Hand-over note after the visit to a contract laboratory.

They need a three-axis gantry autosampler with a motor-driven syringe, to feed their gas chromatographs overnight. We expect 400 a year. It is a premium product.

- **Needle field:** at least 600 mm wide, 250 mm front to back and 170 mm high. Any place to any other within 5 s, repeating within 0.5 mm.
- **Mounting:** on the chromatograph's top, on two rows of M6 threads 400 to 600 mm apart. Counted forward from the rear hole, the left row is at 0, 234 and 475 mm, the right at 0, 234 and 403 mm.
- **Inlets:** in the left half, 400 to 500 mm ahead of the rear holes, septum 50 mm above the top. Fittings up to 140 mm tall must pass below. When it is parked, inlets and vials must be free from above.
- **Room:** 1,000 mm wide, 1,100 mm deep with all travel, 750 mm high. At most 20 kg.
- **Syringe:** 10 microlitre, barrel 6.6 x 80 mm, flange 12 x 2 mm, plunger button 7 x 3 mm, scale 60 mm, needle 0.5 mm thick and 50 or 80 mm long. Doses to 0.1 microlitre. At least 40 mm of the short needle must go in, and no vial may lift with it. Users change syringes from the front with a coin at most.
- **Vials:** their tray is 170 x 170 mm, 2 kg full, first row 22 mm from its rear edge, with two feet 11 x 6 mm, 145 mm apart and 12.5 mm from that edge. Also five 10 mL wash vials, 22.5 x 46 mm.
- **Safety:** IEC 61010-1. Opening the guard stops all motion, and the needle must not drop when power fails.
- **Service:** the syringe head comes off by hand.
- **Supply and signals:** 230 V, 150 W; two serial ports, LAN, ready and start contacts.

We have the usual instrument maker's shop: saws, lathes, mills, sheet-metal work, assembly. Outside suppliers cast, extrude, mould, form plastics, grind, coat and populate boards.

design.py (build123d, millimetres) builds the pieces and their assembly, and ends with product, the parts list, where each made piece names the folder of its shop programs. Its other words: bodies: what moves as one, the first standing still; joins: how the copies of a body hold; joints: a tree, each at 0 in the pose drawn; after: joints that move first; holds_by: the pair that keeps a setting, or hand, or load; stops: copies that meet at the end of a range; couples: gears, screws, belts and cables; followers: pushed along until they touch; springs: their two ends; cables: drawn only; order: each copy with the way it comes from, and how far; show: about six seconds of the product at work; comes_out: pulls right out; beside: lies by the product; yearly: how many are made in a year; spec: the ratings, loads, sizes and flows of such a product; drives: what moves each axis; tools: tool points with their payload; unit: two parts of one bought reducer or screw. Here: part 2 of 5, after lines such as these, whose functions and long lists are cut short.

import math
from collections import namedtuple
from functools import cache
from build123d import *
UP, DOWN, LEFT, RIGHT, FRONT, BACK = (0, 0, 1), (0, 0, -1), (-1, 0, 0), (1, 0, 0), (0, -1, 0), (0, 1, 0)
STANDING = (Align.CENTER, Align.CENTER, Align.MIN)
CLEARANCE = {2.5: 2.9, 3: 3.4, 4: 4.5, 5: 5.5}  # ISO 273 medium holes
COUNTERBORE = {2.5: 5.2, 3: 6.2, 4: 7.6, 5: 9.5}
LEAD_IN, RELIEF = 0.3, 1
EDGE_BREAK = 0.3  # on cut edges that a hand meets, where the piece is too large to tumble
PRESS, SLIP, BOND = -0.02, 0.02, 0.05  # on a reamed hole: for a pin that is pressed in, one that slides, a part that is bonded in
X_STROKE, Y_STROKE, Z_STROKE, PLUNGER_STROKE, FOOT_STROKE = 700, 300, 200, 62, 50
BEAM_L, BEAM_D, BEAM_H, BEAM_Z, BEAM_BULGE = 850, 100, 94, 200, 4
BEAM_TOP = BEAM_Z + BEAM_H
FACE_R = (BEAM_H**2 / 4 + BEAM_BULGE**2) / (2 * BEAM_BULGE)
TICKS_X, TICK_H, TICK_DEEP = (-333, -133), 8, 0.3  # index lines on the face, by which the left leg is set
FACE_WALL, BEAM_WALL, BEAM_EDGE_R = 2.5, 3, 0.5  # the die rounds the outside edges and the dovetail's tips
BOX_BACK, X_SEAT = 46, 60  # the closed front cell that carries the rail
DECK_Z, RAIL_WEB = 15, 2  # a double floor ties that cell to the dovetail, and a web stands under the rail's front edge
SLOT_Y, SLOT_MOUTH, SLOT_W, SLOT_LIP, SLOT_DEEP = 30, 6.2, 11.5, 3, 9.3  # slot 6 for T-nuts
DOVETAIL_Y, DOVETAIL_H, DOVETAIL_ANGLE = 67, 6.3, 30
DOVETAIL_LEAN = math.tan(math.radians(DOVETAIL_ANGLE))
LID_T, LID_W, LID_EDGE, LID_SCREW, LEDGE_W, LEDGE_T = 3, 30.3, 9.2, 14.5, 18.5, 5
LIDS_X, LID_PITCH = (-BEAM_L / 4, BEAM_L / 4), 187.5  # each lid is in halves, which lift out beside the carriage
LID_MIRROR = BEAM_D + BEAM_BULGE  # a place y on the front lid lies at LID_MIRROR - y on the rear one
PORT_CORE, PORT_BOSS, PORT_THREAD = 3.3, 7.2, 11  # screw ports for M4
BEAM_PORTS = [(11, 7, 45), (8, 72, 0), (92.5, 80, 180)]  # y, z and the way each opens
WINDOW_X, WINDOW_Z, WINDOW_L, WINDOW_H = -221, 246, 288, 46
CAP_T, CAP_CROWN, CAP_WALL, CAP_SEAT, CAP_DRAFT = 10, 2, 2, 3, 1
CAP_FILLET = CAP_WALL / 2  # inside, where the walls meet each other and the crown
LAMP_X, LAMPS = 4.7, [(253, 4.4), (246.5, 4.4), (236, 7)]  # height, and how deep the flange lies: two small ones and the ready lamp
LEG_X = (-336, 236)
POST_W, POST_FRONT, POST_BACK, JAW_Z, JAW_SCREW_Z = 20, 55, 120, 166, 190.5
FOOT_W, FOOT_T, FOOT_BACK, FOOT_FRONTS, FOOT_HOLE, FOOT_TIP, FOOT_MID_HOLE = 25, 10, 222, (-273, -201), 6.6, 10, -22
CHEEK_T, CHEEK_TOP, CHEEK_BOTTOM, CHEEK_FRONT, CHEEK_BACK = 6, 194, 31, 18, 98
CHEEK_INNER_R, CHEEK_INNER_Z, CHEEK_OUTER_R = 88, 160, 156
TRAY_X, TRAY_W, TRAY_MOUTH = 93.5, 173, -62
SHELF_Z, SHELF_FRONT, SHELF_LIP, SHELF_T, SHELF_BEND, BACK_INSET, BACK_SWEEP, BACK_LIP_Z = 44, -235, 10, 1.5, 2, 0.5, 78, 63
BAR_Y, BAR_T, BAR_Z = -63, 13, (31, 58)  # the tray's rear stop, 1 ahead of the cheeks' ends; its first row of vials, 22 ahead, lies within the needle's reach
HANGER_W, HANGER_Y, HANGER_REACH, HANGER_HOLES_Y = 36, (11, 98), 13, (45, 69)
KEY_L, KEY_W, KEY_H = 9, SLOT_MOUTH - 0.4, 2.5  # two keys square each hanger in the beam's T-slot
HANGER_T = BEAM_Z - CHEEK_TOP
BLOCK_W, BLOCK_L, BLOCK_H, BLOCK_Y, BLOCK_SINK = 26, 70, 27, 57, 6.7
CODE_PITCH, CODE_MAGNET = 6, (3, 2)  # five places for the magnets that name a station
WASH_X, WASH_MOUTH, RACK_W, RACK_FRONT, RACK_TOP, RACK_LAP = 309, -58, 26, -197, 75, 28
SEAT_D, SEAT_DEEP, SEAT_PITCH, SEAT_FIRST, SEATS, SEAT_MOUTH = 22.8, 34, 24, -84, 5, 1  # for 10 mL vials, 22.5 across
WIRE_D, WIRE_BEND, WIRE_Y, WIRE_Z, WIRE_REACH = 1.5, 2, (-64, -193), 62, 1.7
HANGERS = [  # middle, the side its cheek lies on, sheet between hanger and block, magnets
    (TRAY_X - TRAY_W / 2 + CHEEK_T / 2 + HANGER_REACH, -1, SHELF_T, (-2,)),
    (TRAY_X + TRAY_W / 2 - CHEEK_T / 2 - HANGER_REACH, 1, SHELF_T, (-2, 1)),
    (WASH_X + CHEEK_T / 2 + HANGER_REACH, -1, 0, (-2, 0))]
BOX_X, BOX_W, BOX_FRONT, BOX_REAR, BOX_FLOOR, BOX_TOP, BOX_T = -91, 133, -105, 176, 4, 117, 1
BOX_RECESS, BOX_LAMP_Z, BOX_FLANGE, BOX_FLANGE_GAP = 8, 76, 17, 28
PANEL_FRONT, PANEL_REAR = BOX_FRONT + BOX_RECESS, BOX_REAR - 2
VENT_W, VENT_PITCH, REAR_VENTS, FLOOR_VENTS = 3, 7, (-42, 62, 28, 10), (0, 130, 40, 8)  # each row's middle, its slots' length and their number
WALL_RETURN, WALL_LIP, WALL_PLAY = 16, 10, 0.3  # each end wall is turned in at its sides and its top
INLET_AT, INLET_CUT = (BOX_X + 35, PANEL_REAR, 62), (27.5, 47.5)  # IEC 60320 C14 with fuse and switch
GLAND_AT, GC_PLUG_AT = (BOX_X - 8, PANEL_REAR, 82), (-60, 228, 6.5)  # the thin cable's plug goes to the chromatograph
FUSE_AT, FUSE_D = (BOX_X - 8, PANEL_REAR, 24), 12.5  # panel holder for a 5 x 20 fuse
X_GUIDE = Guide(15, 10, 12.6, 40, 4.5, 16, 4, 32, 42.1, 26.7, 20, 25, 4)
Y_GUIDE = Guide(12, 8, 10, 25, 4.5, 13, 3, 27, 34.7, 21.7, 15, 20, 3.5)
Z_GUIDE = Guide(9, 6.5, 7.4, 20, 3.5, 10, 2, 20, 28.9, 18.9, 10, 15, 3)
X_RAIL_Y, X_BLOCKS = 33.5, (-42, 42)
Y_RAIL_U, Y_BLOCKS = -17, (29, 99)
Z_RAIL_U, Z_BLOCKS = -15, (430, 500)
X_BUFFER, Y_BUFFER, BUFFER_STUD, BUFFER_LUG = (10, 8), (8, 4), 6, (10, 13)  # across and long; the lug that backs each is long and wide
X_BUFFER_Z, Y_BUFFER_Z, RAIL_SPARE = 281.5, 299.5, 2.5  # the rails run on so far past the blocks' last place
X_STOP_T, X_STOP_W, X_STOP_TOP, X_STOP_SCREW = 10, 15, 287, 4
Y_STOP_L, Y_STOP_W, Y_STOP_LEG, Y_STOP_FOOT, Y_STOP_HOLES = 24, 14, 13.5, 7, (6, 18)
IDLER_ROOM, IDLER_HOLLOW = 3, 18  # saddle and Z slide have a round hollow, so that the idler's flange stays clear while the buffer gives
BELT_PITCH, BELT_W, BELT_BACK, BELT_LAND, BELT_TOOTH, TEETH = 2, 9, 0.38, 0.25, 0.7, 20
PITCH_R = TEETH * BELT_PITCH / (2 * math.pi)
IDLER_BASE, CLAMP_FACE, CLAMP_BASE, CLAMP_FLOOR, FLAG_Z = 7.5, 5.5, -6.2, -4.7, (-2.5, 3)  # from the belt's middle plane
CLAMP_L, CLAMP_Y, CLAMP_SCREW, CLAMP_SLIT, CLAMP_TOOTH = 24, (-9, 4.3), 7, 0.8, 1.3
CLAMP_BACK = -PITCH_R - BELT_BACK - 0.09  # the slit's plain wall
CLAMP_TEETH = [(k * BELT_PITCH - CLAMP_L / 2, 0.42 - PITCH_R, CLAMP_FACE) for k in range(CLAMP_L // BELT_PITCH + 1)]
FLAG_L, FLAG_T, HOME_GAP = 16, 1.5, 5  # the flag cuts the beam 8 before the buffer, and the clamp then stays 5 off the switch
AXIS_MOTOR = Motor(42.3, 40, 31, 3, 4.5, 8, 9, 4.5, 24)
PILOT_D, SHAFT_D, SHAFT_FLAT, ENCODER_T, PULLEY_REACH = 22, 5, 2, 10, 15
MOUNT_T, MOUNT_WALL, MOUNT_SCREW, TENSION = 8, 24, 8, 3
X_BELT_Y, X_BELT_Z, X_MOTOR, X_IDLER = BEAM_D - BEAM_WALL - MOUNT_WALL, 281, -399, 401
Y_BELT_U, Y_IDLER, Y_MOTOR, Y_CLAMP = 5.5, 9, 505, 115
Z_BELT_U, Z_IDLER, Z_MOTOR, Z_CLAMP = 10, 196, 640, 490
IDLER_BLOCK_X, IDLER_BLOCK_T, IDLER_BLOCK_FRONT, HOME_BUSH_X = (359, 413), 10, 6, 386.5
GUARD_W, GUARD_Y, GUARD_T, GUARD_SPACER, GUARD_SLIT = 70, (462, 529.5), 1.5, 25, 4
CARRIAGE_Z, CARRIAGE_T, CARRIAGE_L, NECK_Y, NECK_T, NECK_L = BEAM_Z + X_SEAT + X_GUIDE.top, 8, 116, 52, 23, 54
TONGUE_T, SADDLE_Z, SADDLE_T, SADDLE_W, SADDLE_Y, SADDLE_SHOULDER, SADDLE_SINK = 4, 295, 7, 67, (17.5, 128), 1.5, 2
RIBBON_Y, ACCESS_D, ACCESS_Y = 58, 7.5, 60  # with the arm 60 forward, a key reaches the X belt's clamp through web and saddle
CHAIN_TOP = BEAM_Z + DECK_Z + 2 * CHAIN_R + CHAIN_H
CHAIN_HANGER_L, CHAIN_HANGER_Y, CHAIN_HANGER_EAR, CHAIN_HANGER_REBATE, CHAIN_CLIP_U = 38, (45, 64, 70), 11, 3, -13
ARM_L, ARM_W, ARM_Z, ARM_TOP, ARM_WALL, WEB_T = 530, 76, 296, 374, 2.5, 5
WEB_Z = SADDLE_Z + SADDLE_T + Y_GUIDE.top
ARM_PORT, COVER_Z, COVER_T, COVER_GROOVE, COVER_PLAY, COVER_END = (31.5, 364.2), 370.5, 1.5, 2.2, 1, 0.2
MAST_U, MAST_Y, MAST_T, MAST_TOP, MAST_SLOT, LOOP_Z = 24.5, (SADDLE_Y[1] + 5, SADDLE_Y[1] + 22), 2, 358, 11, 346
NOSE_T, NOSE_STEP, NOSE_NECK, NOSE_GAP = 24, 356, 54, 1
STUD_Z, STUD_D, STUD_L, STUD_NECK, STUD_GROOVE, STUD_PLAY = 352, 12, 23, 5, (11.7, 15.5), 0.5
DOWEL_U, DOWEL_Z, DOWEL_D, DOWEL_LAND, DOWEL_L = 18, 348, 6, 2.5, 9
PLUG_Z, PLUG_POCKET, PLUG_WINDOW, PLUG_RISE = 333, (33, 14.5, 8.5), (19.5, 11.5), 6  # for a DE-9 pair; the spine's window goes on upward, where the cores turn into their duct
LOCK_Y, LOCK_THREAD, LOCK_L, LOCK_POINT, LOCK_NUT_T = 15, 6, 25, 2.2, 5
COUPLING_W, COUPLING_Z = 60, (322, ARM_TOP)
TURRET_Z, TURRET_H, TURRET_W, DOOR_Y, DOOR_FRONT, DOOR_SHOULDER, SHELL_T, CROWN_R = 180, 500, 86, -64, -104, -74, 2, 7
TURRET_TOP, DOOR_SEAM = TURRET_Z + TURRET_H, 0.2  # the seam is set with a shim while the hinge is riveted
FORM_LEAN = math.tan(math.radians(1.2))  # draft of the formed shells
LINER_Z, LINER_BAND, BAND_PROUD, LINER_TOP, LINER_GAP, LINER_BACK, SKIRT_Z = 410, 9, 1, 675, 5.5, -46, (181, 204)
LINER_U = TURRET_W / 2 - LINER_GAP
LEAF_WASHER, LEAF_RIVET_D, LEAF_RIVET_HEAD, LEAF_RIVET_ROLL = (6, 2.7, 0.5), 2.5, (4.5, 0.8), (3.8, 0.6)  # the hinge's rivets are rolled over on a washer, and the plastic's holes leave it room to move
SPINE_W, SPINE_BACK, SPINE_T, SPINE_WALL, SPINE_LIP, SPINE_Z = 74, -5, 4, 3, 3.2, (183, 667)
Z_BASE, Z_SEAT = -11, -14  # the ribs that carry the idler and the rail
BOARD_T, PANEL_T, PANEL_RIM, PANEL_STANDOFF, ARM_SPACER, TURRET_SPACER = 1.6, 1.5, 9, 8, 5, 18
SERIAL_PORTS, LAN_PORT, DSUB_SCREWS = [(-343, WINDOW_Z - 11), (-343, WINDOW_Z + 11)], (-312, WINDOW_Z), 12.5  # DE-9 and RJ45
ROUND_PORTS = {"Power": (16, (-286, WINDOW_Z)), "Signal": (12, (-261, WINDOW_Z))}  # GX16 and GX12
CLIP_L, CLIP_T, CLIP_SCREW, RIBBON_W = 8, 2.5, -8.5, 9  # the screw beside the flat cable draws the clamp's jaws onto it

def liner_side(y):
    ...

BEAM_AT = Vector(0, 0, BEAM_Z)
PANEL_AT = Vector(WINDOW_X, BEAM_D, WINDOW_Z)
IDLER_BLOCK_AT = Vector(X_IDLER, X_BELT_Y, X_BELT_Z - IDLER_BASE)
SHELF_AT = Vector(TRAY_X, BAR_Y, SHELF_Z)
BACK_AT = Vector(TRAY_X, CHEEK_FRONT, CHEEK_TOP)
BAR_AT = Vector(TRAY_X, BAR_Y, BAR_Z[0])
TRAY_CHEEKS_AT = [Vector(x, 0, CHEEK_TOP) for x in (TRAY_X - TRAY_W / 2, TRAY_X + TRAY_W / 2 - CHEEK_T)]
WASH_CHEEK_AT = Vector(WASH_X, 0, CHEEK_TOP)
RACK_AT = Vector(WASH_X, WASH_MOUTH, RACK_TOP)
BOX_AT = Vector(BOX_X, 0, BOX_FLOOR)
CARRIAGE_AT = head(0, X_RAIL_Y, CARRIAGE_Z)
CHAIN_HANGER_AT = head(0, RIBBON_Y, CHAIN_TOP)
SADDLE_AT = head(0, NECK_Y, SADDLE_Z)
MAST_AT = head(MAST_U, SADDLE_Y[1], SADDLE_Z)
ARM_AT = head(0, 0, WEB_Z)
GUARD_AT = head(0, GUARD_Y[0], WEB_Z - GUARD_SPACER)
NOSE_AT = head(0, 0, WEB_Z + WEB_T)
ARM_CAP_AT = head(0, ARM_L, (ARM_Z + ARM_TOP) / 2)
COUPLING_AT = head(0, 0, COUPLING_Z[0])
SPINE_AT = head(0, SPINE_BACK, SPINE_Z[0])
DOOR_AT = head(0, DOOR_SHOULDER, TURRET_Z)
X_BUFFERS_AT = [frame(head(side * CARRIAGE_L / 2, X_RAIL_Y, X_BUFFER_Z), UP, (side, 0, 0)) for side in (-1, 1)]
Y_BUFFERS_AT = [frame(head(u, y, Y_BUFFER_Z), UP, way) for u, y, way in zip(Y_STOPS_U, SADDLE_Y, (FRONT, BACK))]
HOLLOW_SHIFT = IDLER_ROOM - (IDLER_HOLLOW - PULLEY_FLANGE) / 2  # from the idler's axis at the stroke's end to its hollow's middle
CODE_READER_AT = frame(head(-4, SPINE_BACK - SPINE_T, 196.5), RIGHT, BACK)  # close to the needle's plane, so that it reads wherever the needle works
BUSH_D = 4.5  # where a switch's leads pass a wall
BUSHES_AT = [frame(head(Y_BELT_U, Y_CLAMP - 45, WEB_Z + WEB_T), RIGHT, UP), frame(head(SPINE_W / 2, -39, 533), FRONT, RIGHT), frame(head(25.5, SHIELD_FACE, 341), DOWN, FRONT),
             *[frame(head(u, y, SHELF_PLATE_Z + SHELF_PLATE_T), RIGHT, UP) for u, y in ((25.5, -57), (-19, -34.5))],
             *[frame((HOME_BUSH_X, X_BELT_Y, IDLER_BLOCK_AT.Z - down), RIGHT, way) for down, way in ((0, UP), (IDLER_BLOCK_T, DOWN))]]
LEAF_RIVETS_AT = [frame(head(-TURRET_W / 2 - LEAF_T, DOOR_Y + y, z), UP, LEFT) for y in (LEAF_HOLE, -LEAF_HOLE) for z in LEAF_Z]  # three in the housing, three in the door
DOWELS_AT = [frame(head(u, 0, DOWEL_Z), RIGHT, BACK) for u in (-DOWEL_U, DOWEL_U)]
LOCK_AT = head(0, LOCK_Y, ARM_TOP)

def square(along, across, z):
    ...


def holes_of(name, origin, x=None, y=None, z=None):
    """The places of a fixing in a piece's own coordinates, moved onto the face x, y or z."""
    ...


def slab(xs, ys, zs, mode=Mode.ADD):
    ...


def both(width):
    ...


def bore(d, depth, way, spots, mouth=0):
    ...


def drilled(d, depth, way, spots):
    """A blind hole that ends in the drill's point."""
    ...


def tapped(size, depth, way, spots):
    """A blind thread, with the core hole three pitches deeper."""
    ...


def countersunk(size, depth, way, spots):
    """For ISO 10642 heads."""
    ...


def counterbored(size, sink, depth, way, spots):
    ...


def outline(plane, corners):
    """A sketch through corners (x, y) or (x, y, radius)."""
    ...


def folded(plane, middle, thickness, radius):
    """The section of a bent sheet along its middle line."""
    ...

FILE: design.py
def funnel(mouth, size):
    """A chamfer round an opening, whose section is the face `mouth`, in the face that it looks out of."""
    loft([offset(mouth, size, mode=Mode.PRIVATE), Pos(-mouth.normal_at() * size) * mouth], mode=Mode.SUBTRACT)


def screw_port(y, z, opens):
    """A C-shaped port in the extrusion that is being sketched."""
    with Locations((y, z)):
        Circle(PORT_BOSS / 2)
        Circle(PORT_CORE / 2, mode=Mode.SUBTRACT)
        Rectangle(PORT_BOSS, PORT_CORE / 2, rotation=opens, align=(Align.MIN, Align.CENTER), mode=Mode.SUBTRACT)


# Beam
def beam_outside(inset=0):
    with BuildSketch() as section:
        with Locations((FACE_R, BEAM_H / 2)):
            Circle(FACE_R - inset)
        with Locations((0, inset)):
            Rectangle(BEAM_D - inset, BEAM_H - 2 * inset, align=Align.MIN, mode=Mode.INTERSECT)
    return section.sketch


@cache
def beam_section():
    """The extrusion: closed cells under the rail and over the dovetail, an open trough behind the rail, a T-slot below."""
    wall, rear, lean, ledge = BEAM_WALL, BEAM_D - BEAM_WALL, DOVETAIL_H * DOVETAIL_LEAN, BEAM_H - LID_T
    rail, hump, floor, ceiling = X_RAIL_Y - X_GUIDE.width / 2, SLOT_W / 2 + FACE_WALL, DOVETAIL_H + BEAM_WALL, DECK_Z - FACE_WALL
    groove, flank = POST_FRONT - 1, DOVETAIL_Y + lean
    port_y, port_z, _ = BEAM_PORTS[0]
    corner = [(0, port_z), (port_y + PORT_BOSS / 2, wall)]  # solid behind the lower screw port
    cells = [[*corner, (SLOT_Y - hump, wall), (SLOT_Y - hump, SLOT_DEEP + FACE_WALL), (rail - RAIL_WEB, SLOT_DEEP + FACE_WALL), (rail - RAIL_WEB, X_SEAT - wall), (0, X_SEAT - wall)],
             [(rail, DECK_Z), (BOX_BACK - wall, DECK_Z), (BOX_BACK - wall, X_SEAT - 6), (rail, X_SEAT - 6)],
             [(SLOT_Y + hump, wall), (groove - 2.5, wall), (groove - 2.5, ceiling), (SLOT_Y + hump, ceiling)],
             [(groove, floor), (flank - 1, floor), (flank - 1, ceiling), (groove, ceiling)],
             [(flank + 2, 4), (rear - lean - 2, 4), (rear - lean - 3, floor), (rear, floor), (rear, ceiling), (flank + 2, ceiling)]]
    trough = [(0, X_SEAT), (rail - 3, X_SEAT), (rail - 3, X_SEAT + 2), (rail, X_SEAT + 2), (rail, X_SEAT), (BOX_BACK, X_SEAT), (BOX_BACK, DECK_Z), (rear, DECK_Z), (rear, ledge - LEDGE_T),
              (LID_MIRROR - LEDGE_W, ledge - LEDGE_T), (LID_MIRROR - LEDGE_W, ledge + 1), (LEDGE_W, ledge + 1), (LEDGE_W, ledge - LEDGE_T), (0, ledge - LEDGE_T)]
    rooms = [outline(Plane.XY, corners) & beam_outside(FACE_WALL) for corners in (*cells, trough)]
    with BuildSketch() as section:
        add(beam_outside())
        add(rooms, mode=Mode.SUBTRACT)
        with Locations((LID_MIRROR / 2, BEAM_H)):
            Rectangle(LID_MIRROR - 2 * LID_EDGE + 0.4, 2 * LID_T, mode=Mode.SUBTRACT)
        with Locations((SLOT_Y, 0)):
            Rectangle(SLOT_MOUTH, 2 * SLOT_LIP, mode=Mode.SUBTRACT)
        with Locations((SLOT_Y, (SLOT_LIP + SLOT_DEEP) / 2)):
            Rectangle(SLOT_W, SLOT_DEEP - SLOT_LIP, mode=Mode.SUBTRACT)
        Polygon((groove, 0), (DOVETAIL_Y, 0), (DOVETAIL_Y + lean, DOVETAIL_H), (groove, DOVETAIL_H), align=None, mode=Mode.SUBTRACT)
        Polygon((BEAM_D, 0), (BEAM_D, DOVETAIL_H), (BEAM_D - lean, DOVETAIL_H), align=None, mode=Mode.SUBTRACT)
        rows = section.vertices().group_by(Axis.Y)
        fillet({*rows[0], *rows[-1], *section.vertices().group_by(Axis.X)[-1]}, BEAM_EDGE_R)
        for y, z, opens in BEAM_PORTS:
            with Locations((y, z)):
                Rectangle(6, 4, rotation=opens, align=(Align.MAX, Align.CENTER))
            screw_port(y, z, opens)
    return section.sketch


def tick_line(x):
    return [Vector(x, FACE_R - math.sqrt(FACE_R**2 - (z - BEAM_H / 2)**2), z) for z in (-1, TICK_H)]


@cache
def make_beam():
    with BuildPart() as beam:
        extrude(Plane.YZ * beam_section(), BEAM_L / 2, both=True)
        with BuildSketch(Plane.XZ.offset(-BEAM_D)):
            with Locations((WINDOW_X, WINDOW_Z - BEAM_Z)):
                RectangleRounded(WINDOW_L, WINDOW_H, 6.5)
            with Locations(*[(spot.X, spot.Z) for spot in holes_of("X mount screw", BEAM_AT)]):
                SlotCenterToCenter(TENSION, CLEARANCE[4])
        extrude(amount=BEAM_WALL, mode=Mode.SUBTRACT)
        for name, size in (("X rail screw", 3), ("X stop screw", 4)):
            bore(size, 6, DOWN, holes_of(name, BEAM_AT, z=X_SEAT))
        bore(3, LEDGE_T, DOWN, holes_of("Lid screw", BEAM_AT, z=BEAM_H - LID_T))
        bore(3, BEAM_WALL, FRONT, holes_of("Panel screw", BEAM_AT, y=BEAM_D))
        bore(CLEARANCE[4], BEAM_WALL, FRONT, holes_of("Idler block screw", BEAM_AT))
        bore(4, PORT_THREAD, RIGHT, holes_of("Left cap screw", BEAM_AT, x=-BEAM_L / 2))
        bore(4, PORT_THREAD, LEFT, holes_of("Right cap screw", BEAM_AT, x=BEAM_L / 2))
        for name, size in (("Beam clip screw", 2.5), ("Fixed link screw", 3)):
            bore(size, FACE_WALL, DOWN, holes_of(name, BEAM_AT, z=DECK_Z))
        for low, high in map(tick_line, TICKS_X):
            groove = outline(Plane(low, x_dir=RIGHT, z_dir=high - low), [(-2 * TICK_DEEP, -TICK_DEEP), (2 * TICK_DEEP, -TICK_DEEP), (0, TICK_DEEP)])
            extrude(groove, (high - low).length, mode=Mode.SUBTRACT)
    return beam.part


@cache
def make_beam_lid():
    with BuildPart() as lid:
        slab(both(BEAM_L / 2 - 0.4), (LID_EDGE - LID_SCREW, LID_EDGE - LID_SCREW + LID_W), (-LID_T, 0))
        countersunk(3, LID_T, DOWN, holes_of("Lid screw", Vector(LIDS_X[0], LID_SCREW, BEAM_TOP))[:3])
    return lid.part


def crowned(section, height, inset):
    """A drafted block on a section about the origin, whose top is an arc over that height."""
    radius = (height**2 / 4 + CAP_CROWN**2) / (2 * CAP_CROWN)
    with BuildPart() as block:
        extrude(section, CAP_T, taper=CAP_DRAFT)
        with Locations((0, 0, CAP_T - radius)):
            Cylinder(radius - inset, 2 * BEAM_D, rotation=(0, 90, 0), mode=Mode.INTERSECT)
    return block.part


def cap_shell(outside, inside, height, screws, ribs=None):
    """A moulded cap on z = 0, rounded inside, with a sunk boss for each screw."""
    skin, hollow = crowned(outside, height, 0), crowned(inside, height, CAP_WALL)
    with BuildPart() as room:
        add(hollow)
        fillet(room.edges().filter_by(lambda edge: edge.center().Z > CAP_FILLET), CAP_FILLET)
        with Locations(*screws):
            Cone(COUNTERBORE[4] / 2 + 1.6, COUNTERBORE[4] / 2 + 1.8, CAP_T, align=STANDING, mode=Mode.SUBTRACT)
        if ribs:
            extrude(ribs, CAP_T, taper=-CAP_DRAFT, mode=Mode.SUBTRACT)
    with BuildPart() as cap:
        add(skin)
        add(room.part, mode=Mode.SUBTRACT)
        add(cap_pins(screws), mode=Mode.SUBTRACT)
    return cap.part


def cap_pins(screws):
    with BuildPart() as pins:
        with Locations(*screws):
            Cone(CLEARANCE[4] / 2, CLEARANCE[4] / 2 + 0.05, CAP_SEAT, align=STANDING)
            with Locations((0, 0, CAP_SEAT)):
                Cone(COUNTERBORE[4] / 2, COUNTERBORE[4] / 2 + 0.15, CAP_T, align=STANDING)
    return pins.part


def beam_cap_plan(side):
    """Outside, inside, height and screws of the right (1) or left (-1) cap; its x runs across the beam."""
    sections = [Pos(-BEAM_D / 2, -BEAM_H / 2) * beam_outside(inset) for inset in (0, CAP_WALL)]
    screws = [(side * (y - BEAM_D / 2), z - BEAM_H / 2) for y, z, _ in BEAM_PORTS]
    return *(section if side > 0 else Rot(Z=180) * section for section in sections), BEAM_H, screws


def arm_cap_plan():
    """Two ribs under the top wall shut the arm's cover in."""
    height = ARM_TOP - ARM_Z
    outside, inside = RectangleRounded(ARM_W, height, CAP_WALL + CAP_FILLET, mode=Mode.PRIVATE), Rectangle(ARM_W - 2 * CAP_WALL, height - 2 * CAP_WALL, mode=Mode.PRIVATE)
    with BuildSketch() as ribs:
        with Locations((0, height / 2 - CAP_WALL)), GridLocations(ARM_W / 2, 1, 2, 1):
            RectangleRounded(0.6 * CAP_WALL, 6, 0.4)
    return outside, inside, height, [(side * ARM_PORT[0], ARM_PORT[1] - ARM_CAP_AT.Z) for side in (-1, 1)], ribs.sketch


@cache
def make_left_cap():
    return cap_shell(*beam_cap_plan(-1))


@cache
def make_right_cap():
    shell = cap_shell(*beam_cap_plan(1))
    with BuildPart() as cap:
        add(shell)
        for d, lamps in ((3.1, LAMPS[:2]), (5.1, LAMPS[2:])):
            bore(d, 4, RIGHT, [(-BEAM_D / 2, z - BEAM_Z - BEAM_H / 2, LAMP_X) for z, _ in lamps])
    return cap.part


@cache
def make_port_panel():
    with BuildPart() as panel:
        with BuildSketch(Plane.XZ):
            RectangleRounded(WINDOW_L + 2 * PANEL_RIM, WINDOW_H + 2 * PANEL_RIM, 3)
            with Locations(*[(x - WINDOW_X, z - WINDOW_Z) for x, z in SERIAL_PORTS]):
                RectangleRounded(18.4, 10, 2, mode=Mode.SUBTRACT)
            with Locations((LAN_PORT[0] - WINDOW_X, LAN_PORT[1] - WINDOW_Z)):
                Rectangle(14.9, 16.4, mode=Mode.SUBTRACT)
        extrude(amount=-PANEL_T)
        for name, d in (("Panel screw", CLEARANCE[3]), ("Port screw", CLEARANCE[3]), ("Board standoff", 4.2)):
            bore(d, PANEL_T, BACK, holes_of(name, PANEL_AT, y=0))
        for size, (x, z) in ROUND_PORTS.values():
            bore(size + 0.2, PANEL_T, BACK, [(x - WINDOW_X, 0, z - WINDOW_Z)])
    return panel.part


# Legs
def foot(front):
    with BuildPart() as bar:
        slab(both(FOOT_W), (front, FOOT_BACK), (0, FOOT_T))
        bore(FOOT_HOLE, FOOT_T, UP, [(0, y, 0) for y in (front + FOOT_TIP, FOOT_MID_HOLE, FOOT_BACK - FOOT_TIP)])
        countersunk(5, FOOT_T, UP, holes_of("Foot screw", Vector(LEG_X[0], 0, 0))[:2])
    return bar.part


@cache
def make_long_foot():
    return foot(FOOT_FRONTS[0])


@cache
def make_short_foot():
    return foot(FOOT_FRONTS[1])


@cache
def make_post():
    """Its top hooks behind the beam's dovetail; the jaw closes on the other flank."""
    origin = Vector(LEG_X[0], POST_FRONT, FOOT_T)
    deep, top, step, seat, hook = POST_BACK - POST_FRONT, BEAM_Z - FOOT_T, DOVETAIL_Y - POST_FRONT, JAW_Z - FOOT_T, DOVETAIL_H - 0.8
    flank, relief = BEAM_D - POST_FRONT, 5.4
    side = outline(Plane.YZ, [(0, 0), (deep, 0), (deep, top + hook, 2), (flank - hook * DOVETAIL_LEAN, top + hook), (flank, top), (step, top), (step, seat, 2.7), (0, seat)])
    with BuildPart() as post:
        extrude(side, POST_W / 2, both=True)
        with BuildSketch(Plane.YZ):
            with Locations(Pos(flank, top) * Rot(Z=DOVETAIL_ANGLE) * Pos(-relief / 2, 0)):
                SlotCenterToCenter(6, relief, rotation=90)
        extrude(amount=POST_W / 2, both=True, mode=Mode.SUBTRACT)
        tapped(5, 12, UP, holes_of("Foot screw", origin, z=0)[:2])
        tapped(4, 13, BACK, holes_of("Jaw screw", origin, y=step)[:1])
    return post.part


@cache
def make_post_jaw():
    step, top, hook, gap = DOVETAIL_Y - POST_FRONT, BEAM_Z - JAW_Z, DOVETAIL_H - 0.8, 1.5
    side = outline(Plane.YZ, [(0, 0.2), (step - 3, 0.2), (step, 3.2), (step, 8), (step - gap, 11, 5), (step - gap, top - gap / DOVETAIL_LEAN, 5), (step + hook * DOVETAIL_LEAN, top + hook), (0, top + hook)])
    with BuildPart() as jaw:
        extrude(side, POST_W / 2, both=True)
        counterbored(4, 3, step, BACK, [(0, 0, JAW_SCREW_Z - JAW_Z)])
        with BuildSketch(Plane.XY):  # the index line by which the leg is set
            Polygon((-0.3, 0), (0.3, 0), (0, 0.3), align=None)
        extrude(amount=JAW_SCREW_Z - JAW_Z, mode=Mode.SUBTRACT)
    return jaw.part


# Tray holder and wash station
def cheek_side(mouth):
    """The J that sweeps from under the beam down to y = mouth."""
    with BuildSketch(Plane.YZ) as side:
        with Locations((CHEEK_BACK - CHEEK_OUTER_R, CHEEK_BOTTOM + CHEEK_OUTER_R - CHEEK_TOP)):
            Circle(CHEEK_OUTER_R)
            Rectangle(CHEEK_OUTER_R, CHEEK_OUTER_R, align=Align.MIN)
        with Locations((CHEEK_FRONT - CHEEK_INNER_R, CHEEK_INNER_Z - CHEEK_TOP)):
            Circle(CHEEK_INNER_R, mode=Mode.SUBTRACT)
            Rectangle(CHEEK_INNER_R, CHEEK_INNER_R, align=Align.MIN, mode=Mode.SUBTRACT)
        with Locations((mouth, 0)):
            Rectangle(CHEEK_BACK - mouth, CHEEK_TOP, align=(Align.MIN, Align.MAX), mode=Mode.INTERSECT)
    return side.sketch


def tray_cheek(sunk):
    with BuildPart() as cheek:
        extrude(cheek_side(TRAY_MOUTH), CHEEK_T)
        slab((0, CHEEK_T), (SHELF_FRONT + 4, TRAY_MOUTH + 4), (SHELF_Z - SHELF_LIP + 0.5 - CHEEK_TOP, SHELF_Z - SHELF_T - CHEEK_TOP))
        countersunk(4, CHEEK_T, sunk, holes_of("Left bar screw", TRAY_CHEEKS_AT[0], x=0 if sunk == RIGHT else CHEEK_T))
        tapped(3, 8, DOWN, [(CHEEK_T / 2, y, 0) for y in HANGER_HOLES_Y])
    return cheek.part


@cache
def make_left_cheek():
    return tray_cheek(RIGHT)


@cache
def make_right_cheek():
    return tray_cheek(LEFT)


@cache
def make_wash_cheek():
    with BuildPart() as cheek:
        extrude(cheek_side(WASH_MOUTH), CHEEK_T)
        bore(4, CHEEK_T, LEFT, holes_of("Rack screw", WASH_CHEEK_AT, x=CHEEK_T))
        tapped(3, 8, DOWN, [(CHEEK_T / 2, y, 0) for y in HANGER_HOLES_Y])
    return cheek.part


@cache
def make_holder_back():
    """Flange under the hangers, a wall that follows the cheeks, and a lip that hangs over the tray's rear stop."""
    t, sweep, tight = SHELF_T, BACK_SWEEP, SHELF_BEND + SHELF_T / 2
    wall, radius, centre = BACK_INSET + t / 2, CHEEK_INNER_R + BACK_INSET + t / 2, Vector(-CHEEK_INNER_R, CHEEK_INNER_Z - CHEEK_TOP)
    with BuildPart() as back:
        with BuildSketch(Plane.YZ):
            with BuildLine():
                top = FilletPolyline((CHEEK_BACK - CHEEK_FRONT - 4, -t / 2), (wall, -t / 2), (wall, centre.Y), radius=tight)
                roll = JernArc((wall, centre.Y), (0, -1), radius, -sweep)
                flat = PolarLine(roll @ 1, 6, direction=roll % 1)
                bend = JernArc(flat @ 1, roll % 1, tight, sweep)
                Line(bend @ 1, ((bend @ 1).X, BACK_LIP_Z - CHEEK_TOP))
            trace(line_width=t)
        extrude(amount=TRAY_W / 2 - CHEEK_T - 0.2, both=True)
        bore(CLEARANCE[5], t, DOWN, holes_of("Hanger bolt", BACK_AT, z=0)[:2])
        bore(CLEARANCE[3], t, DOWN, holes_of("Holder hanger screw", BACK_AT, z=0)[2:6])
    return back.part


@cache
def make_holder_shelf():
    t, front = SHELF_T, SHELF_FRONT - BAR_Y
    section = folded(Plane.YZ, [(-t / 2, BAR_Z[0] - SHELF_Z), (-t / 2, -t / 2), (front + t / 2, -t / 2), (front + t / 2, -SHELF_LIP)], t, SHELF_BEND)
    with BuildPart() as shelf:
        extrude(section, TRAY_W / 2, both=True)
        for side in (-1, 1):
            slab((side * TRAY_W / 2, side * (TRAY_W / 2 - CHEEK_T - 0.5)), (0, -5), (0, -SHELF_Z), Mode.SUBTRACT)
            slab((side * (TRAY_W / 2 - 8), side * (TRAY_W / 2 - 20)), (-9, -16), (0, -t), Mode.SUBTRACT)  # the tray's feet drop in here
        bore(CLEARANCE[3], t, FRONT, holes_of("Shelf screw", SHELF_AT, y=0))
    return shelf.part


@cache
def make_holder_bar():
    half = TRAY_W / 2 - CHEEK_T
    with BuildPart() as bar:
        slab((-half, half), (0, BAR_T), (0, BAR_Z[1] - BAR_Z[0]))
        tapped(4, 12, RIGHT, holes_of("Left bar screw", BAR_AT, x=-half))
        tapped(4, 12, LEFT, holes_of("Right bar screw", BAR_AT, x=half))
        bore(CLEARANCE[3], BAR_T, FRONT, holes_of("Shelf screw", BAR_AT))
    return bar.part

@cache
def make_hanger():
    with BuildPart() as hanger:
        slab(both(HANGER_W), [y - SLOT_Y for y in HANGER_Y], (-HANGER_T, 0))
        fillet(hanger.edges().filter_by(Axis.Z), 2)
        for side in (-1, 1):
            slab((side * (HANGER_W / 2 - KEY_L), side * HANGER_W / 2), both(KEY_W), (0, KEY_H))
        bore(CLEARANCE[5], HANGER_T, DOWN, [(0, 0, 0)])
        bore(3, HANGER_T, DOWN, holes_of("Hanger stop screw", Vector(HANGERS[0][0], SLOT_Y, BEAM_Z), z=0)[:1])
        countersunk(3, HANGER_T, DOWN, [(x, y - SLOT_Y, 0) for x in (-HANGER_REACH, HANGER_REACH) for y in HANGER_HOLES_Y])
        drilled(CODE_MAGNET[0] + 0.1, CODE_MAGNET[1], BACK, [(k * CODE_PITCH, HANGER_Y[0] - SLOT_Y, -HANGER_T / 2) for k in range(-2, 3)])
    return hanger.part


@cache
def make_hanger_block():
    """Symmetric from end to end, so that it serves on either side of a cheek."""
    near = CHEEK_T / 2 - HANGER_REACH
    with BuildPart() as block:
        slab((near, near + BLOCK_W + 1), both(BLOCK_L), (-5, 0))
        slab((near, near + BLOCK_W), both(BLOCK_L - 2), (-BLOCK_H, -5))
        counterbored(5, BLOCK_SINK, BLOCK_H, UP, [(0, side * (BLOCK_Y - SLOT_Y), -BLOCK_H) for side in (-1, 1)])
        tapped(3, 8, DOWN, [(HANGER_REACH, y - BLOCK_Y, 0) for y in HANGER_HOLES_Y])
    return block.part


def seat_places():
    return [(RACK_W / 2, SEAT_FIRST - WASH_MOUTH - k * SEAT_PITCH, 0) for k in range(SEATS)]


@cache
def make_wash_rack():
    front, height = RACK_FRONT - WASH_MOUTH, RACK_TOP - CHEEK_BOTTOM
    plan = outline(Plane.XY, [(0, 0), (0, front + 2), (2, front), (RACK_W - 2, front), (RACK_W, front + 2), (RACK_W, 0), (2 * CHEEK_T, 0, 6.5), (2 * CHEEK_T, RACK_LAP), (CHEEK_T, RACK_LAP), (CHEEK_T, 0)])
    with BuildPart() as rack:
        extrude(plan, height, dir=DOWN)
        with BuildSketch():
            with Locations(seat_places()[SEATS // 2]):
                Rectangle(13, (SEATS - 1) * SEAT_PITCH)
        extrude(amount=-8, mode=Mode.SUBTRACT)
        bore(SEAT_D, SEAT_DEEP, DOWN, seat_places(), mouth=SEAT_MOUTH)
        bore(CLEARANCE[4], CHEEK_T, LEFT, holes_of("Rack screw", RACK_AT))
        bore(WIRE_D + BOND, 5.5, RIGHT, [(0, y - WASH_MOUTH, WIRE_Z - RACK_TOP) for y in WIRE_Y])
    return rack.part


def wire_corners():
    """The retaining wire: plugged into the rack's side at both ends, it springs against the vials and steadies them."""
    out, rise, length = -WIRE_BEND - 1, RACK_TOP - WIRE_Z + 2, WIRE_Y[1] - WIRE_Y[0]
    return [(5, 0, 0), (out, 0, 0), (out, 0, rise), (WIRE_REACH, 0, rise), (WIRE_REACH, length, rise), (out, length, rise), (out, length, 0), (5, length, 0)]


@cache
def make_retaining_wire():
    with BuildPart() as wire:
        with BuildLine() as path:
            FilletPolyline(*wire_corners(), radius=WIRE_BEND)
        with BuildSketch(Plane(wire_corners()[0], z_dir=LEFT)):
            Circle(WIRE_D / 2)
        sweep(path=path.wire())
    return wire.part


# Power box
@cache
def make_box_chassis():
    """Floor and both end walls; the hood is screwed to the floor's flanges and to the walls' returns."""
    t, half, top = BOX_T, BOX_W / 2 - BOX_T, BOX_TOP - BOX_FLOOR - 1.5 * BOX_T - WALL_PLAY
    front, rear = PANEL_FRONT + t / 2, PANEL_REAR - t / 2
    ends = folded(Plane.YZ, [(PANEL_FRONT + WALL_LIP, top), (front, top), (front, t / 2), (rear, t / 2), (rear, top), (PANEL_REAR - WALL_LIP, top)], t, t)
    returns = [folded(Plane.XY.offset(3 * t), [(t / 2 - half, edge), (t / 2 - half, wall), (half - t / 2, wall), (half - t / 2, edge)], t, t)
               for wall, edge in ((front, PANEL_FRONT + WALL_RETURN), (rear, PANEL_REAR - WALL_RETURN))]
    sides = folded(Plane.XZ.offset(-PANEL_FRONT - BOX_FLANGE_GAP), [(t / 2 - half, BOX_FLANGE), (t / 2 - half, t / 2), (half - t / 2, t / 2), (half - t / 2, BOX_FLANGE)], t, t)
    with BuildPart() as chassis:
        extrude(ends, half - 3 * t, both=True)
        for section in returns:
            extrude(section, top - 5.5 * t, dir=UP)
        extrude(sides, PANEL_REAR - PANEL_FRONT - 2 * BOX_FLANGE_GAP, dir=BACK)
        with BuildSketch(Plane.XZ.offset(-PANEL_REAR)):
            with Locations((INLET_AT[0] - BOX_X, INLET_AT[2] - BOX_FLOOR)):
                Rectangle(*INLET_CUT)
            with Locations(REAR_VENTS[:2]), GridLocations(1, VENT_PITCH, 1, REAR_VENTS[3]):
                SlotOverall(REAR_VENTS[2], VENT_W)
        extrude(amount=t, mode=Mode.SUBTRACT)
        with BuildSketch():
            with Locations(FLOOR_VENTS[:2]), GridLocations(VENT_PITCH, 1, FLOOR_VENTS[3], 1):
                SlotOverall(FLOOR_VENTS[2], VENT_W, rotation=90)
        extrude(amount=t, mode=Mode.SUBTRACT)
        bore(16.3, t, FRONT, [Vector(GLAND_AT) - BOX_AT])
        bore(FUSE_D + 0.2, t, FRONT, [Vector(FUSE_AT) - BOX_AT])
        bore(6.2, t, BACK, [(0, PANEL_FRONT, BOX_LAMP_Z - BOX_FLOOR)])
        bore(CLEARANCE[3], t, UP, holes_of("Supply screw", BOX_AT))
        bore(4, t, UP, holes_of("Earth stud", BOX_AT))
        bore(4.2, t, LEFT, holes_of("Left clinch nut", BOX_AT))
        bore(4.2, t, RIGHT, holes_of("Right clinch nut", BOX_AT))
    return chassis.part


def bent_hood():
    half, top = (BOX_W - BOX_T) / 2, BOX_TOP - BOX_FLOOR - BOX_T / 2
    section = folded(Plane.XZ.offset(-BOX_FRONT), [(-half, 0), (-half, top), (half, top), (half, 0)], BOX_T, BOX_T)
    with BuildPart() as hood:
        extrude(section, BOX_REAR - BOX_FRONT, dir=BACK)
        bore(CLEARANCE[3], BOX_T, RIGHT, holes_of("Left hood screw", BOX_AT))
        bore(CLEARANCE[3], BOX_T, LEFT, holes_of("Right hood screw", BOX_AT))
        bore(4, BOX_T, RIGHT, holes_of("Hood stud", BOX_AT))
    return hood.part


@cache
def make_box_hood():
    """The rim's edges are broken all round, inside and out."""
    bent = bent_hood()
    with BuildPart() as hood:
        add(bent)
        rim = hood.faces().filter_by(Axis.Y) + hood.faces().group_by(Axis.Z)[0]
        chamfer([edge for edge in rim.edges() if edge.length > 1.5 * BOX_T], EDGE_BREAK)
    return hood.part


# Belt drives
@cache
def make_motor_mount():
    with BuildPart() as mount:
        slab(both(44), (-20.5, MOUNT_WALL), (0, MOUNT_T))
        fillet(mount.edges().filter_by(Axis.Z), 2)
        bore(PILOT_D + 0.1, MOUNT_T, UP, [(0, 0, 0)], mouth=LEAD_IN)
        counterbored(3, MOUNT_T - 4.5, MOUNT_T, DOWN, square(AXIS_MOTOR.holes, AXIS_MOTOR.holes, MOUNT_T))
        tapped(4, 8, FRONT, [(x, MOUNT_WALL, MOUNT_T / 2) for x in (-MOUNT_SCREW, MOUNT_SCREW)])
    return mount.part


@cache
def make_idler_block():
    """The home switch's leads go down through it, midway between the belt's runs."""
    with BuildPart() as block:
        slab([x - X_IDLER for x in IDLER_BLOCK_X], (-IDLER_BLOCK_FRONT, MOUNT_WALL), (-IDLER_BLOCK_T, 0))
        fillet(block.edges().filter_by(Axis.Z), 2)
        bore(4, IDLER_BLOCK_T, DOWN, [(0, 0, 0)])
        bore(BUSH_D, IDLER_BLOCK_T, DOWN, [(HOME_BUSH_X - X_IDLER, 0, 0)])
        bore(3, IDLER_BLOCK_T, DOWN, holes_of("X home screw", IDLER_BLOCK_AT, z=0))
        tapped(4, 9, FRONT, holes_of("Idler block screw", IDLER_BLOCK_AT, y=MOUNT_WALL))
    return block.part


@cache
def make_belt_clamp():
    """The belt's ends are pressed edgewise into a sawn slit, whose drilled pockets take the teeth, and the carrier closes it; the fin breaks the home switch's beam."""
    end, fin = CLAMP_L / 2, FLAG_T / 2
    flag = outline(Plane.XY.offset(FLAG_Z[0]), [(0, -4), (end, -4), (end, -fin, 2.2), (end + FLAG_L, -fin), (end + FLAG_L, fin), (end, fin, 2.2), (end, 4), (0, 4)])
    with BuildPart() as clamp:
        slab(both(CLAMP_L), CLAMP_Y, (CLAMP_BASE, CLAMP_FACE))
        extrude(flag, FLAG_Z[1] - FLAG_Z[0], dir=UP)
        bore(CLAMP_TOOTH, CLAMP_FACE - CLAMP_FLOOR, DOWN, CLAMP_TEETH)
        slab(both(CLAMP_L), (CLAMP_BACK, CLAMP_BACK + CLAMP_SLIT), (CLAMP_FLOOR, CLAMP_FACE), Mode.SUBTRACT)
        tapped(3, 7.5, DOWN, [(x, 0, CLAMP_FACE) for x in (-CLAMP_SCREW, CLAMP_SCREW)])
    return clamp.part


@cache
def make_x_stop():
    """It stands against the rail's shoulder; the buffer strikes its face x = 0."""
    tall = X_STOP_TOP - BEAM_Z - X_SEAT
    with BuildPart() as post:
        slab((0, X_STOP_T), both(X_STOP_W), (0, tall))
        bore(CLEARANCE[4], tall, UP, [(X_STOP_SCREW, side * X_STOP_SCREW, 0) for side in (-1, 1)])
    return post.part


@cache
def make_y_stop():
    """It hangs under the arm's web; the buffer strikes its leg, from behind at the nose and from the front at the rear."""
    low = Y_BUFFER_Z - Y_BUFFER[0] / 2 - WEB_Z
    with BuildPart() as bracket:
        slab(both(Y_STOP_W), (0, Y_STOP_L), (-Y_STOP_FOOT, 0))
        slab(both(Y_STOP_W), (0, Y_STOP_LEG), (low, 0))
        bore(CLEARANCE[4], Y_STOP_FOOT, DOWN, [(0, y, 0) for y in Y_STOP_HOLES])
        bore(8, -low - Y_STOP_FOOT, UP, [(0, Y_STOP_HOLES[0], low)])
    return bracket.part


# Carriage and cross arm
@cache
def make_x_carriage():
    """Plate on the two blocks with a lug behind each buffer, neck up through the beam's slot, tongue over the belt; the flat cable rises at the neck's right end."""
    neck, top, tongue = NECK_Y - X_RAIL_Y, SADDLE_Z - CARRIAGE_Z, X_BELT_Z + CLAMP_FACE - CARRIAGE_Z
    rear, tip, end, way = neck + NECK_T / 2, X_BELT_Y - X_RAIL_Y + 5, CARRIAGE_L / 2, RIBBON_Y - RIBBON_W / 2 - 1 - X_RAIL_Y
    plate = outline(Plane.XY, [(-end, -16.5, 2), (end, -16.5, 2), (end, way, 2), (NECK_L / 2, way, 2.2), (NECK_L / 2, rear), (-end, rear, 2)])
    reach = outline(Plane.XY.offset(tongue), [(-NECK_L / 2, neck), (NECK_L / 2, neck), (NECK_L / 2, rear), (CLAMP_L / 2, rear, 5.5), (CLAMP_L / 2, tip, 2), (-CLAMP_L / 2, tip, 2), (-CLAMP_L / 2, rear, 5.5), (-NECK_L / 2, rear)])
    with BuildPart() as carriage:
        extrude(plate, CARRIAGE_T)
        slab(both(NECK_L), (rear - NECK_T, rear), (0, top))
        extrude(reach, TONGUE_T)
        for side, at in zip((-1, 1), X_BUFFERS_AT):
            slab((side * end, side * (end - BUFFER_LUG[0])), both(BUFFER_LUG[1]), (0, X_STOP_TOP - CARRIAGE_Z))
            tapped(3, BUFFER_STUD + 1, (-side, 0, 0), [at.position - CARRIAGE_AT])
        tapped(3, 7, UP, holes_of("Chain hanger screw", CARRIAGE_AT, z=0))
        counterbored(3, CARRIAGE_T - 4.5, CARRIAGE_T, DOWN, holes_of("X block screw", CARRIAGE_AT, z=CARRIAGE_T))
        countersunk(3, TONGUE_T, DOWN, holes_of("X clamp screw", CARRIAGE_AT))
        tapped(4, 11, DOWN, holes_of("Saddle screw", CARRIAGE_AT, z=top))
        bore(4 + PRESS, top, DOWN, holes_of("Saddle dowel", CARRIAGE_AT, z=top), mouth=LEAD_IN)
        tapped(2.5, 7, LEFT, holes_of("Neck clip screw", CARRIAGE_AT, x=NECK_L / 2))
    return carriage.part


@cache
def make_chain_hanger():
    """Under the carriage, between its blocks, it carries the chain's moving end and a clamp in line with it; the flat cable returns to the neck in the rebate on top."""
    end, tall, ear = CHAIN_HANGER_L / 2, CARRIAGE_Z - CHAIN_TOP, CHAIN_HANGER_EAR - CHAIN_HANGER_L / 2
    front, rear, tip = (y - RIBBON_Y for y in CHAIN_HANGER_Y)
    plan = outline(Plane.XY, [(-end, front, 1), (end, front, 1), (end, rear, 1), (ear, rear, 4.5), (ear, tip, 1), (-end, tip, 1)])
    screws = holes_of("Chain hanger screw", CHAIN_HANGER_AT)
    with BuildPart() as hanger:
        extrude(plan, tall, dir=UP)
        slab(both(CHAIN_HANGER_L), (-RIBBON_W / 2 - 0.5, tip), (tall - CHAIN_HANGER_REBATE, tall), Mode.SUBTRACT)
        counterbored(3, screws[0].Z, tall, UP, [(spot.X, spot.Y, 0) for spot in screws])
        tapped(3, 7, UP, holes_of("Moving link screw", CHAIN_HANGER_AT, z=0))
        tapped(2.5, 7, UP, holes_of("Chain clip screw", CHAIN_HANGER_AT, z=0))
    return hanger.part


@cache
def make_saddle():
    """Both Y blocks are pushed against the shoulder while their screws are drawn; one dowel has a hole, the other a slot."""
    half, front, rear, way, notch = SADDLE_W / 2, SADDLE_Y[0] - NECK_Y, SADDLE_Y[1] - NECK_Y, NECK_L / 2, RIBBON_Y - NECK_Y
    plan = outline(Plane.XY, [(-half, front), (half, front, 2), (half, notch - 8), (way, notch - 8, 3.5), (way, notch + 8, 3.5), (half, notch + 8), (half, rear, 2), (-half, rear)])
    hole, slot = holes_of("Saddle dowel", SADDLE_AT, z=0)
    with BuildPart() as saddle:
        extrude(plan, SADDLE_T)
        slab((-half, Y_RAIL_U - Y_GUIDE.block_w / 2), (front, rear), (0, SADDLE_T + SADDLE_SHOULDER))
        for inward, at in zip((1, -1), Y_BUFFERS_AT):
            seat = at.position - SADDLE_AT
            slab([seat.X + x for x in both(Y_BUFFER[0])], (seat.Y, seat.Y + inward * BUFFER_LUG[0]), (0, SADDLE_T + SADDLE_SHOULDER))
            tapped(3, BUFFER_STUD + 1, (0, inward, 0), [seat])
        bore(IDLER_HOLLOW, SADDLE_T, UP, [(Y_BELT_U, Y_IDLER + HOLLOW_SHIFT - NECK_Y, 0)])
        countersunk(4, SADDLE_T, DOWN, holes_of("Saddle screw", SADDLE_AT))
        bore(4 + SLIP, SADDLE_T, UP, [hole], mouth=LEAD_IN)
        with BuildSketch():
            with Locations(slot):
                SlotCenterToCenter(1.5, 4 + SLIP)
        extrude(amount=SADDLE_T, mode=Mode.SUBTRACT)
        counterbored(3, SADDLE_SINK, SADDLE_T, UP, holes_of("Y block screw", SADDLE_AT, z=0))
        countersunk(3, SADDLE_T, UP, holes_of("Y clamp screw", SADDLE_AT))
        bore(ACCESS_D, SADDLE_T, UP, holes_of("X clamp screw", SADDLE_AT, z=0))
        tapped(3, 7, FRONT, holes_of("Mast screw", SADDLE_AT, y=rear))
    return saddle.part


@cache
def make_cable_mast():
    """It reaches through the arm's web and carries the end of the arm's cable loop; its foot is bent round behind the saddle."""
    t, top, (near, far) = MAST_T, MAST_TOP - SADDLE_Z, (y - SADDLE_Y[1] for y in MAST_Y)
    section = folded(Plane.XY.offset(-1.5), [(-18, t / 2), (t / 2, t / 2), (t / 2, far)], t, t)
    with BuildPart() as mast:
        extrude(section, top + 1.5, dir=UP)
        slab((-18, t), (0, near), (SADDLE_T + 0.5, top), Mode.SUBTRACT)
        bore(CLEARANCE[3], t, FRONT, holes_of("Mast screw", MAST_AT))
        bore(2.5, t, RIGHT, holes_of("Mast clip screw", MAST_AT, x=0))
    return mast.part


@cache
def arm_section():
    """An H: guide and belt under the web, motor, board and cables above it, grooves for the cover on top."""
    half, inner, low, top = ARM_W / 2, ARM_W / 2 - ARM_WALL, ARM_Z - WEB_Z, ARM_TOP - WEB_Z
    groove, lip, rail = COVER_Z - WEB_Z, inner - 3, Y_RAIL_U - Y_GUIDE.width / 2
    side = outline(Plane.XY, [(0, 0), (inner, 0), (inner, low), (half, low, 2), (half, top, 2), (lip, top), (lip, groove + COVER_GROOVE), (inner, groove + COVER_GROOVE), (inner, groove), (lip, groove),
                              (lip, ARM_PORT[1] - WEB_Z), (inner, ARM_PORT[1] - WEB_Z - 3), (inner, WEB_T), (0, WEB_T)])
    with BuildSketch() as section:
        add(side)
        screw_port(ARM_PORT[0], ARM_PORT[1] - WEB_Z, 180)
        mirror(about=Plane.YZ)
        with Locations((rail - 1, -0.75)):
            Rectangle(2, 1.5)
    return section.sketch


@cache
def make_cross_arm():
    with BuildPart() as arm:
        extrude(Plane.XZ * arm_section(), ARM_L, dir=BACK)
        with BuildSketch():
            with Locations((MAST_U, (sum(MAST_Y) + Y_STROKE) / 2)):
                SlotCenterToCenter(Y_STROKE + MAST_Y[1] - MAST_Y[0], MAST_SLOT, rotation=90)
            with Locations((Y_BELT_U, Y_MOTOR)):
                SlotCenterToCenter(TENSION, PILOT_D + 0.2, rotation=90)
            with Locations(*[(spot.X, spot.Y) for spot in holes_of("Y motor screw", ARM_AT)]):
                SlotCenterToCenter(TENSION, CLEARANCE[3], rotation=90)
        extrude(amount=WEB_T, mode=Mode.SUBTRACT)
        for name in ("Y rail screw", "Y home screw", "Guard screw"):
            bore(3, WEB_T, UP, holes_of(name, ARM_AT, z=0))
        bore(3, WEB_T, DOWN, holes_of("Arm board screw", ARM_AT, z=WEB_T))
        for name in ("Y idler screw", "Y stop screw"):
            bore(4, WEB_T, UP, holes_of(name, ARM_AT, z=0))
        bore(BUSH_D, WEB_T, DOWN, [BUSHES_AT[0].position - ARM_AT])
        bore(CLEARANCE[4], ARM_WALL, RIGHT, holes_of("Left nose screw", ARM_AT))
        bore(CLEARANCE[4], WEB_T, UP, holes_of("Right nose screw", ARM_AT, z=0))
        bore(CLEARANCE[2.5], ARM_WALL, RIGHT, holes_of("Arm clip screw", ARM_AT))
        bore(ACCESS_D, WEB_T, UP, holes_of("X clamp screw", ARM_AT, y=X_BELT_Y + ACCESS_Y, z=0))
        bore(4, PORT_THREAD, FRONT, holes_of("Arm cap screw", ARM_AT, y=ARM_L))
    return arm.part


@cache
def make_pulley_guard():
    """It keeps fingers from where the belt runs onto the Y pulley; the belt passes through two slits."""
    t, top = GUARD_T, GUARD_SPACER - 2
    section = folded(Plane.YZ, [(GUARD_Y[1] - GUARD_Y[0], -t / 2), (t / 2, -t / 2), (t / 2, top)], t, SHELF_BEND)
    with BuildPart() as guard:
        extrude(section, GUARD_W / 2, both=True)
        for u in (Y_BELT_U - PITCH_R, Y_BELT_U + PITCH_R):
            slab((u - GUARD_SLIT / 2, u + GUARD_SLIT / 2), (0, t), (GUARD_SPACER - IDLER_BASE - BELT_W / 2 - 2, top), Mode.SUBTRACT)
        bore(CLEARANCE[3], t, UP, holes_of("Guard screw", GUARD_AT))
    return guard.part


@cache
def make_arm_cover():
    with BuildPart() as cover:
        slab(both(ARM_W - 2 * ARM_WALL - COVER_PLAY), (0, ARM_L - NOSE_T - 2 * COVER_END), (0, COVER_T))
        fillet(cover.edges().filter_by(Axis.Z).group_by(Axis.Y)[0], 2)
    return cover.part


@cache
def make_arm_cap():
    return cap_shell(*arm_cap_plan())


@cache
def make_arm_nose():
    """The arm's half of the turret coupling. It is screwed to the web and the left wall, and stands clear of the right one."""
    left, step, top, neck = ARM_WALL - ARM_W / 2, NOSE_STEP - NOSE_AT.Z, ARM_TOP - NOSE_AT.Z, NOSE_NECK / 2
    right = -left - NOSE_GAP
    face = outline(Plane.XZ, [(left, 0, 1), (right, 0, 1), (right, step, 1), (neck, step, 4.5), (neck, top, 1), (-neck, top, 1), (-neck, step, 4.5), (left, step, 1)])
    with BuildPart() as nose:
        extrude(face, NOSE_T, dir=BACK)
        for size, deep in ((PLUG_POCKET[:2], PLUG_POCKET[2]), (PLUG_WINDOW, NOSE_T)):
            with BuildSketch(Plane.XZ):
                with Locations((0, PLUG_Z - NOSE_AT.Z)):
                    RectangleRounded(*size, 3.2)
            extrude(amount=-deep, mode=Mode.SUBTRACT)
        tapped(3, 7, BACK, holes_of("Socket screw", NOSE_AT, y=PLUG_POCKET[2]))
        bore(STUD_D + STUD_PLAY, NOSE_T, BACK, [(0, 0, STUD_Z - NOSE_AT.Z)], mouth=0.5)
        bore(DOWEL_D + SLIP, NOSE_T, BACK, [at.position - NOSE_AT for at in DOWELS_AT], mouth=0.5)
        bore(LOCK_THREAD, ARM_TOP - STUD_Z, DOWN, [LOCK_AT - NOSE_AT])
        drilled(5.5, 2, UP, holes_of("Y idler screw", NOSE_AT, z=0))
        tapped(4, 9, RIGHT, holes_of("Left nose screw", NOSE_AT, x=left))
        tapped(4, 10, UP, holes_of("Right nose screw", NOSE_AT, z=0))
    return nose.part


# Turret
@cache
def make_coupling_plate():
    with BuildPart() as plate:
        slab(both(COUPLING_W), (SPINE_BACK, 0), (0, COUPLING_Z[1] - COUPLING_Z[0]))
        fillet(plate.edges().filter_by(Axis.Y), 3)
        with BuildSketch(Plane.XZ):
            with Locations((0, PLUG_Z - COUPLING_Z[0])):
                RectangleRounded(*PLUG_WINDOW, 3.2)
        extrude(amount=-SPINE_BACK, mode=Mode.SUBTRACT)
        countersunk(3, -SPINE_BACK, FRONT, holes_of("Coupling screw", COUPLING_AT))
        bore(DOWEL_D + PRESS, -SPINE_BACK, FRONT, [at.position - COUPLING_AT for at in DOWELS_AT], mouth=LEAD_IN)
        countersunk(5, -SPINE_BACK, BACK, holes_of("Draw stud screw", COUPLING_AT))
        bore(3, -SPINE_BACK, FRONT, holes_of("Plug screw", COUPLING_AT, y=0))
    return plate.part


def turned(profile):
    with BuildPart() as piece:
        revolve(outline(Plane.XZ, profile), Axis.Z)
    return piece.part


def stud_profile():
    r, neck, (near, far) = STUD_D / 2, STUD_NECK / 2, STUD_GROOVE
    return [(0, 0), (r, 0), (r, near), (neck, near), (neck, far), (r, far + r - neck), (r, STUD_L - 3), (r - 2, STUD_L), (0, STUD_L)]


@cache
def make_draw_stud():
    """It enters first and leads the dowels in. The lock screw's cone bears on the groove's flank and draws the turret against the arm."""
    with BuildPart() as stud:
        add(turned(stud_profile()))
        tapped(5, 6, UP, [(0, 0, 0)])
    return stud.part


def threaded_end(length):
    """The profile of an M3 stub below z = 0, with its relief."""
    return [(0, -length), (1.2, -length), (1.5, 0.3 - length), (1.5, -RELIEF), (1.15, -RELIEF), (1.15, 0)]


@cache
def spine_section():
    """A channel with ribs for rail, idler and board; its lips step in to take the liner."""
    half, inner, lip = SPINE_W / 2, SPINE_W / 2 - SPINE_WALL, LINER_U - SHELL_T
    step, tip, base, seat = LINER_BACK + 1 - SPINE_BACK, DOOR_Y - SPINE_BACK, Z_BASE - SPINE_BACK, Z_SEAT - SPINE_BACK
    side = outline(Plane.XY, [(0, 0), (0, -SPINE_T), (inner, -SPINE_T), (inner, step + 2), (lip - SPINE_LIP, step), (lip - SPINE_LIP, tip), (liner_side(DOOR_Y) - SHELL_T, tip), (liner_side(LINER_BACK + 1) - SHELL_T, step), (half, step), (half, 0, 5)])
    with BuildSketch() as section:
        add(side)
        mirror(about=Plane.YZ)
        for u, width, height in ((Z_RAIL_U, Z_GUIDE.width + 2, seat), (Z_BELT_U, 10, base), (-29, 10, base), (Z_RAIL_U - Z_GUIDE.width / 2 - 1, 2, seat - 1.2)):
            with Locations((u, 0)):
                Rectangle(width, -height, align=(Align.CENTER, Align.MAX))
    return section.sketch


@cache
def make_turret_spine():
    lip = LINER_U - SHELL_T
    with BuildPart() as spine:
        extrude(spine_section(), SPINE_Z[1] - SPINE_Z[0], dir=UP)
        for name in ("Z rail screw", "Z buffer screw", "Z home screw", "Turret board screw", "Coupling screw", "Housing screw", "Cradle screw"):
            bore(3, SPINE_BACK - Z_SEAT, FRONT, holes_of(name, SPINE_AT, y=0))
        bore(2.5, SPINE_T, FRONT, holes_of("Spine clip screw", SPINE_AT, y=0))
        bore(4, SPINE_BACK - Z_BASE, FRONT, holes_of("Z idler screw", SPINE_AT, y=0))
        bore(5, SPINE_T, BACK, [CODE_READER_AT.position - SPINE_AT])
        with BuildSketch(Plane.XZ):
            with Locations((0, PLUG_Z + PLUG_RISE / 2 - SPINE_Z[0])):
                RectangleRounded(PLUG_WINDOW[0], PLUG_WINDOW[1] + PLUG_RISE, 3.2)
        extrude(amount=SPINE_BACK - Z_SEAT, mode=Mode.SUBTRACT)
        bore(3, SPINE_LIP, RIGHT, holes_of("Left liner screw", SPINE_AT, x=-lip))
        for name in ("Right liner screw", "Door switch screw"):
            bore(3, SPINE_LIP, LEFT, holes_of(name, SPINE_AT, x=lip))
        bore(BUSH_D, SPINE_WALL, LEFT, [BUSHES_AT[1].position - SPINE_AT])
        with BuildSketch(Plane.YZ.offset(SPINE_W / 2)):
            with Locations(*[(spot.Y, spot.Z) for spot in holes_of("Z mount screw", SPINE_AT)]):
                SlotCenterToCenter(TENSION, CLEARANCE[4], rotation=90)
        extrude(amount=-SPINE_WALL, mode=Mode.SUBTRACT)
    return spine.part


def bow_section(inset, back, z, past=0):
    """The turret's bowed front, inset from the door's outside: half an ellipse, and drafted sides that reach their full width at y = back."""
    half, deep = TURRET_W / 2 - inset - back * FORM_LEAN, DOOR_SHOULDER - DOOR_FRONT - inset
    start = math.degrees(math.atan(deep / half * FORM_LEAN))
    with BuildSketch(Plane.XY.offset(z)) as section:
        with BuildLine():
            front = EllipticalCenterArc((0, 0), half, deep, start_angle=180 + start, arc_size=180 - 2 * start)
            rear = front @ 1 + Vector(FORM_LEAN, 1) * (back + past - (front @ 1).Y)
            Polyline(front @ 1, rear, (-rear.X, rear.Y), front @ 0)
        make_face()
    return section.sketch


def bow(inset, back, top, crown=0, past=0, band=0):
    """The bow from z = 0 up, with a rounded top and a stiffening band at its foot; `past` lengthens it where it is open."""
    rise = LINER_BAND + 3 if band else -past
    with BuildPart() as body:
        extrude(bow_section(inset, back, rise, past), top - rise + (2 if crown else past), dir=UP)
        if crown:
            split(bisect_by=Plane((0, back, top), z_dir=(0, -FORM_LEAN, 1)), keep=Keep.BOTTOM)
            fillet(body.faces().sort_by(Axis.Z)[-1].edges().filter_by(lambda edge: edge.center().Y < back + past - 1), crown)
        if band:
            loft([bow_section(inset - proud, back, z, past) for proud, z in ((band, -past), (band, LINER_BAND), (0, rise))], ruled=True)
    return body.part


def door_room(past=1):
    return bow(SHELL_T, DOOR_Y - DOOR_SEAM - DOOR_SHOULDER, TURRET_H - SHELL_T, CROWN_R - SHELL_T, past)


@cache
def make_door():
    with BuildPart() as door:
        add(bow(0, DOOR_Y - DOOR_SEAM - DOOR_SHOULDER, TURRET_H, CROWN_R))
        add(door_room(), mode=Mode.SUBTRACT)
        bore(CLEARANCE[LEAF_RIVET_D], 2 * SHELL_T, RIGHT, [at.position - DOOR_AT for at in LEAF_RIVETS_AT[3:]])
    return door.part
